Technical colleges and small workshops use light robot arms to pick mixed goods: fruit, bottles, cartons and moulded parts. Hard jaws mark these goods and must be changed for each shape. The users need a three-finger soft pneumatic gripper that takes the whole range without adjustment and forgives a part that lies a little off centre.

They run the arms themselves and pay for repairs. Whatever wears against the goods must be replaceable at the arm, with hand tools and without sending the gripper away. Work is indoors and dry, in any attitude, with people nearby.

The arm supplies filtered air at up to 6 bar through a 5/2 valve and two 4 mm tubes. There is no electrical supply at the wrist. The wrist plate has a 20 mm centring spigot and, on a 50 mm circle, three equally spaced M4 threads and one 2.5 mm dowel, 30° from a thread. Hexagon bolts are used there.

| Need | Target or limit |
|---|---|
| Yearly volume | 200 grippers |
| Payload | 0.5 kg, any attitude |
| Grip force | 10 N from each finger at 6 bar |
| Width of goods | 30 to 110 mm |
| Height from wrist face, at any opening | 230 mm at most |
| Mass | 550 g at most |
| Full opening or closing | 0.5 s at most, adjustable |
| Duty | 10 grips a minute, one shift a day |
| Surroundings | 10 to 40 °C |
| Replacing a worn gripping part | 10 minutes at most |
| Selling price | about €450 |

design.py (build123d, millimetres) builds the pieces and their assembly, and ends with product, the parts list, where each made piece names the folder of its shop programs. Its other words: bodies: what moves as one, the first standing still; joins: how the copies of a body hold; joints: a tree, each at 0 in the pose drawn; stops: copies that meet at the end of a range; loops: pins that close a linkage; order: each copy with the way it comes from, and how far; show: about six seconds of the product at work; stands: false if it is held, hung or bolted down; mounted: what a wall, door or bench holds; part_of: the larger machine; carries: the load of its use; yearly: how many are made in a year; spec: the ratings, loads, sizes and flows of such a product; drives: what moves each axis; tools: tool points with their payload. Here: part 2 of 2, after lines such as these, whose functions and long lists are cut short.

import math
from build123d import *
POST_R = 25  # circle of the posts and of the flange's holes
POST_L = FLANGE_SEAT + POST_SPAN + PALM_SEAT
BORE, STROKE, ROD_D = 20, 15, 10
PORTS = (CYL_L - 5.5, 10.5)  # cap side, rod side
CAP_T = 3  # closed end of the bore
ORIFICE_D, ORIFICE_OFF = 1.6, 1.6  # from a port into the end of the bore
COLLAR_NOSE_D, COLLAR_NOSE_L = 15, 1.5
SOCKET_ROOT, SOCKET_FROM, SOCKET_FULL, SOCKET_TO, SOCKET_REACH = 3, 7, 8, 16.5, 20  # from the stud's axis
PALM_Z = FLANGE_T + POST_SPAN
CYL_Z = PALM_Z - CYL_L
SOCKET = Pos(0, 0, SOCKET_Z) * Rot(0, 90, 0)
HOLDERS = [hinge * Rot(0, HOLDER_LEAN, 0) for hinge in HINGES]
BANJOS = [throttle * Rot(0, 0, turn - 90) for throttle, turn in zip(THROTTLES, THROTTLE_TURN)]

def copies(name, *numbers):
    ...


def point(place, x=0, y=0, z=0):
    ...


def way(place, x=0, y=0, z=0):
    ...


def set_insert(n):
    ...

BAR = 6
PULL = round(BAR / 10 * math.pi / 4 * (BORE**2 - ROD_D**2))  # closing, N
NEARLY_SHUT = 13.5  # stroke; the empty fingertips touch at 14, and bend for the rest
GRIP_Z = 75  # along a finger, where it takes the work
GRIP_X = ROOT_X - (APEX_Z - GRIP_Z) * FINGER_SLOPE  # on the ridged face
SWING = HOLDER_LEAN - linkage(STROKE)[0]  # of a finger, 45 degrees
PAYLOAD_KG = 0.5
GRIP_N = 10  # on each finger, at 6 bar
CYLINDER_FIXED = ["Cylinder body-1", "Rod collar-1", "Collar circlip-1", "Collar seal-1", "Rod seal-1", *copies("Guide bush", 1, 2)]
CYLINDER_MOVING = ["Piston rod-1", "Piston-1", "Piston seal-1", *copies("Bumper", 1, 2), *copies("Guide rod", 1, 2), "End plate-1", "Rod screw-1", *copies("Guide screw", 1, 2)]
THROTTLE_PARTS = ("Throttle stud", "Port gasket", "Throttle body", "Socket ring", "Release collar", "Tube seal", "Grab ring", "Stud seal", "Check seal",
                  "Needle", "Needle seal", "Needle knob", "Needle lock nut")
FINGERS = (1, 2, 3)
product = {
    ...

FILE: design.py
    # Supply: filtered air from the arm's 5/2 valve, by two 4 mm tubes that plug into the throttles; 6 bar for the rated load, from 2 bar for light work.
    # The upper throttle feeds the cap side and opens; the lower one feeds the rod side and closes. There are no electrics.
    # The tubes are the arm's. With the upper socket swivelled to 36 degrees, each runs 3 straight and bends forward at R12, between the two front links:
    # over the whole stroke the upper one clears its link by 2.6 and the lower one the slider by 4. Both are tied to the wrist that turns with the gripper.
    # Only air holds the grip, so the valve rests on the closing side. The linkage is open and can pinch: vent before reaching in.
    "drives": [{"joint": "grip", "by": ["Cylinder body-1", "Piston rod-1"], "rated": PULL, "peak": PULL, "speed": 50, "brake": False}],  # closing; it opens with 188 N
    "tools": [{"on": f"Finger-{n}", "at": point(place, x=GRIP_X, z=GRIP_Z), "payload_kg": PAYLOAD_KG / len(FINGERS)} for n, place in zip(FINGERS, HOLDERS)],  # one load, shared
    # Pivot screws: 0.3 N m, all of it carried by sleeve and insert, so that the tongue keeps its 0.3 of play a side; it drags on the sleeve with 0.04 N m at most.
    # Screws that clamp PLA put about 15 MPa on it: post screws 0.2 N m (250 N, which keeps a post seated at twice the rated side load), slider screws 0.4, cylinder screws 0.35; finger nuts are only snug.
    # The cylinder screws are only run in at first. They are tightened after the palm's post screws, with the rod drawn in, so that the posts centre slider and cylinder.
    # Every thread takes a threadlocker that is safe on plastics.
    # An insert goes in through its fork's mouth, and is melted home by a tip that reaches through the near cheek.
    "order": [
        {"put": ["Flange-1"]},
        {"put": copies("Post", 1, 2, 3), "from": [0, 0, 1], "travel": 10},
        {"put": copies("Post screw", 1, 2, 3), "from": [0, 0, -1], "travel": 20},
        {"group": "palm set", "steps": [{"put": ["Palm-1"]}, *[set_insert(n) for n in FINGERS]]},
        {"group": "slider set", "steps": [{"put": ["Slider-1"]}, {"put": copies("Slider dowel", 1, 2), "from": [0, 0, 1], "travel": 10}]},
        {"group": "drive", "steps": [
            {"put": CYLINDER_FIXED + CYLINDER_MOVING},
            {"put": ["@slider set"], "from": [0, 0, -1], "travel": 20},
            {"put": copies("Slider screw", 1, 2), "from": [0, 0, -1], "travel": 25},
            *[{"put": [f"{part}-{n}" for part in THROTTLE_PARTS] + [f"Stud seal-{n + 2}"], "from": [0, -1, 0], "travel": 20} for n in (2, 1)],
            {"put": ["@palm set"], "from": [0, 0, 1], "travel": 20},
            {"put": copies("Cylinder screw", 1, 2), "from": [0, 0, 1], "travel": 25},
        ]},
        {"put": ["@drive"], "from": [0, 0, 1], "travel": POST_L},
        {"put": copies("Post screw", 4, 5, 6), "from": [0, 0, 1], "travel": 20},
        *[step for n, place in zip(FINGERS, HOLDERS) for step in (
            {"group": f"finger set {n}", "steps": [
                {"put": [f"Holder-{n}"]},
                {"put": [f"Finger-{n}"], "from": way(place, z=1), "travel": 20},
                {"put": copies("Finger screw", 2 * n - 1, 2 * n), "from": way(place, y=1), "travel": 35},
                {"put": copies("Finger nut", 2 * n - 1, 2 * n), "from": way(place, y=-1), "travel": 10},
            ]},
            {"put": [f"@finger set {n}"], "from": way(place, x=1), "travel": 40},
            {"put": [f"Pivot sleeve-{n}"], "from": way(place, y=1), "travel": 25},
            {"put": [f"Pivot screw-{n}"], "from": way(place, y=1), "travel": 30},
            {"group": f"link set {n}", "steps": [{"put": [f"Link-{n}"]}, set_insert(n + 3), set_insert(n + 6)]},
            {"put": [f"@link set {n}"], "from": way(place, x=1), "travel": 30},
            {"put": copies("Pivot sleeve", n + 3, n + 6), "from": way(place, y=1), "travel": 25},
            {"put": copies("Pivot screw", n + 3, n + 6), "from": way(place, y=1), "travel": 30},
        )],
    ],
    "show": [
        {"move": {"grip": NEARLY_SHUT}, "seconds": 1.5},
        {"move": {"grip": 0}, "seconds": 1.2},
        {"move": {"grip": 8}, "seconds": 1},
        {"move": {"grip": 8}, "seconds": 1},
        {"move": {"grip": 0}, "seconds": 1},
    ],
    "carries": [{"on": copies("Finger", *FINGERS), "newtons": 10 * PAYLOAD_KG}],
    "stands": False,
    "mounted": ["Flange-1"],
    "part_of": "robot arm",
    "spec": {
        "grams": 500,
        "mates": [["Flange-1", f"PCD {2 * POST_R}"]],
        "work": [{"drive": "grip", "by": "fluid", "out": "finger hinge 1", "travel": round(SWING), "newtons": GRIP_N * GRIP_Z, "rated": PULL}],
        "loads": [
            *[{"on": f"Finger-{n}", "newtons": GRIP_N, "way": way(place, x=1), "at": point(place, x=GRIP_X, z=GRIP_Z)} for n, place in zip(FINGERS, HOLDERS)],
            {"in": "Cylinder body-1", "bar": BAR},
            {"joint": "grip", "newtons": PULL},
        ],
        "flows": [
            {"of": "air", "bar": BAR, "in": point(BANJOS[0] * SOCKET, z=SOCKET_FULL), "out": [0, 0, PALM_Z - CAP_T - STROKE / 2], "bore": 0.7},
            {"of": "air", "bar": BAR, "in": point(BANJOS[1] * SOCKET, z=SOCKET_FULL), "out": [0, -(BORE + COLLAR_NOSE_D) / 4, CYL_Z + PORTS[1] - ORIFICE_OFF], "bore": 0.7},
        ],
    },
}
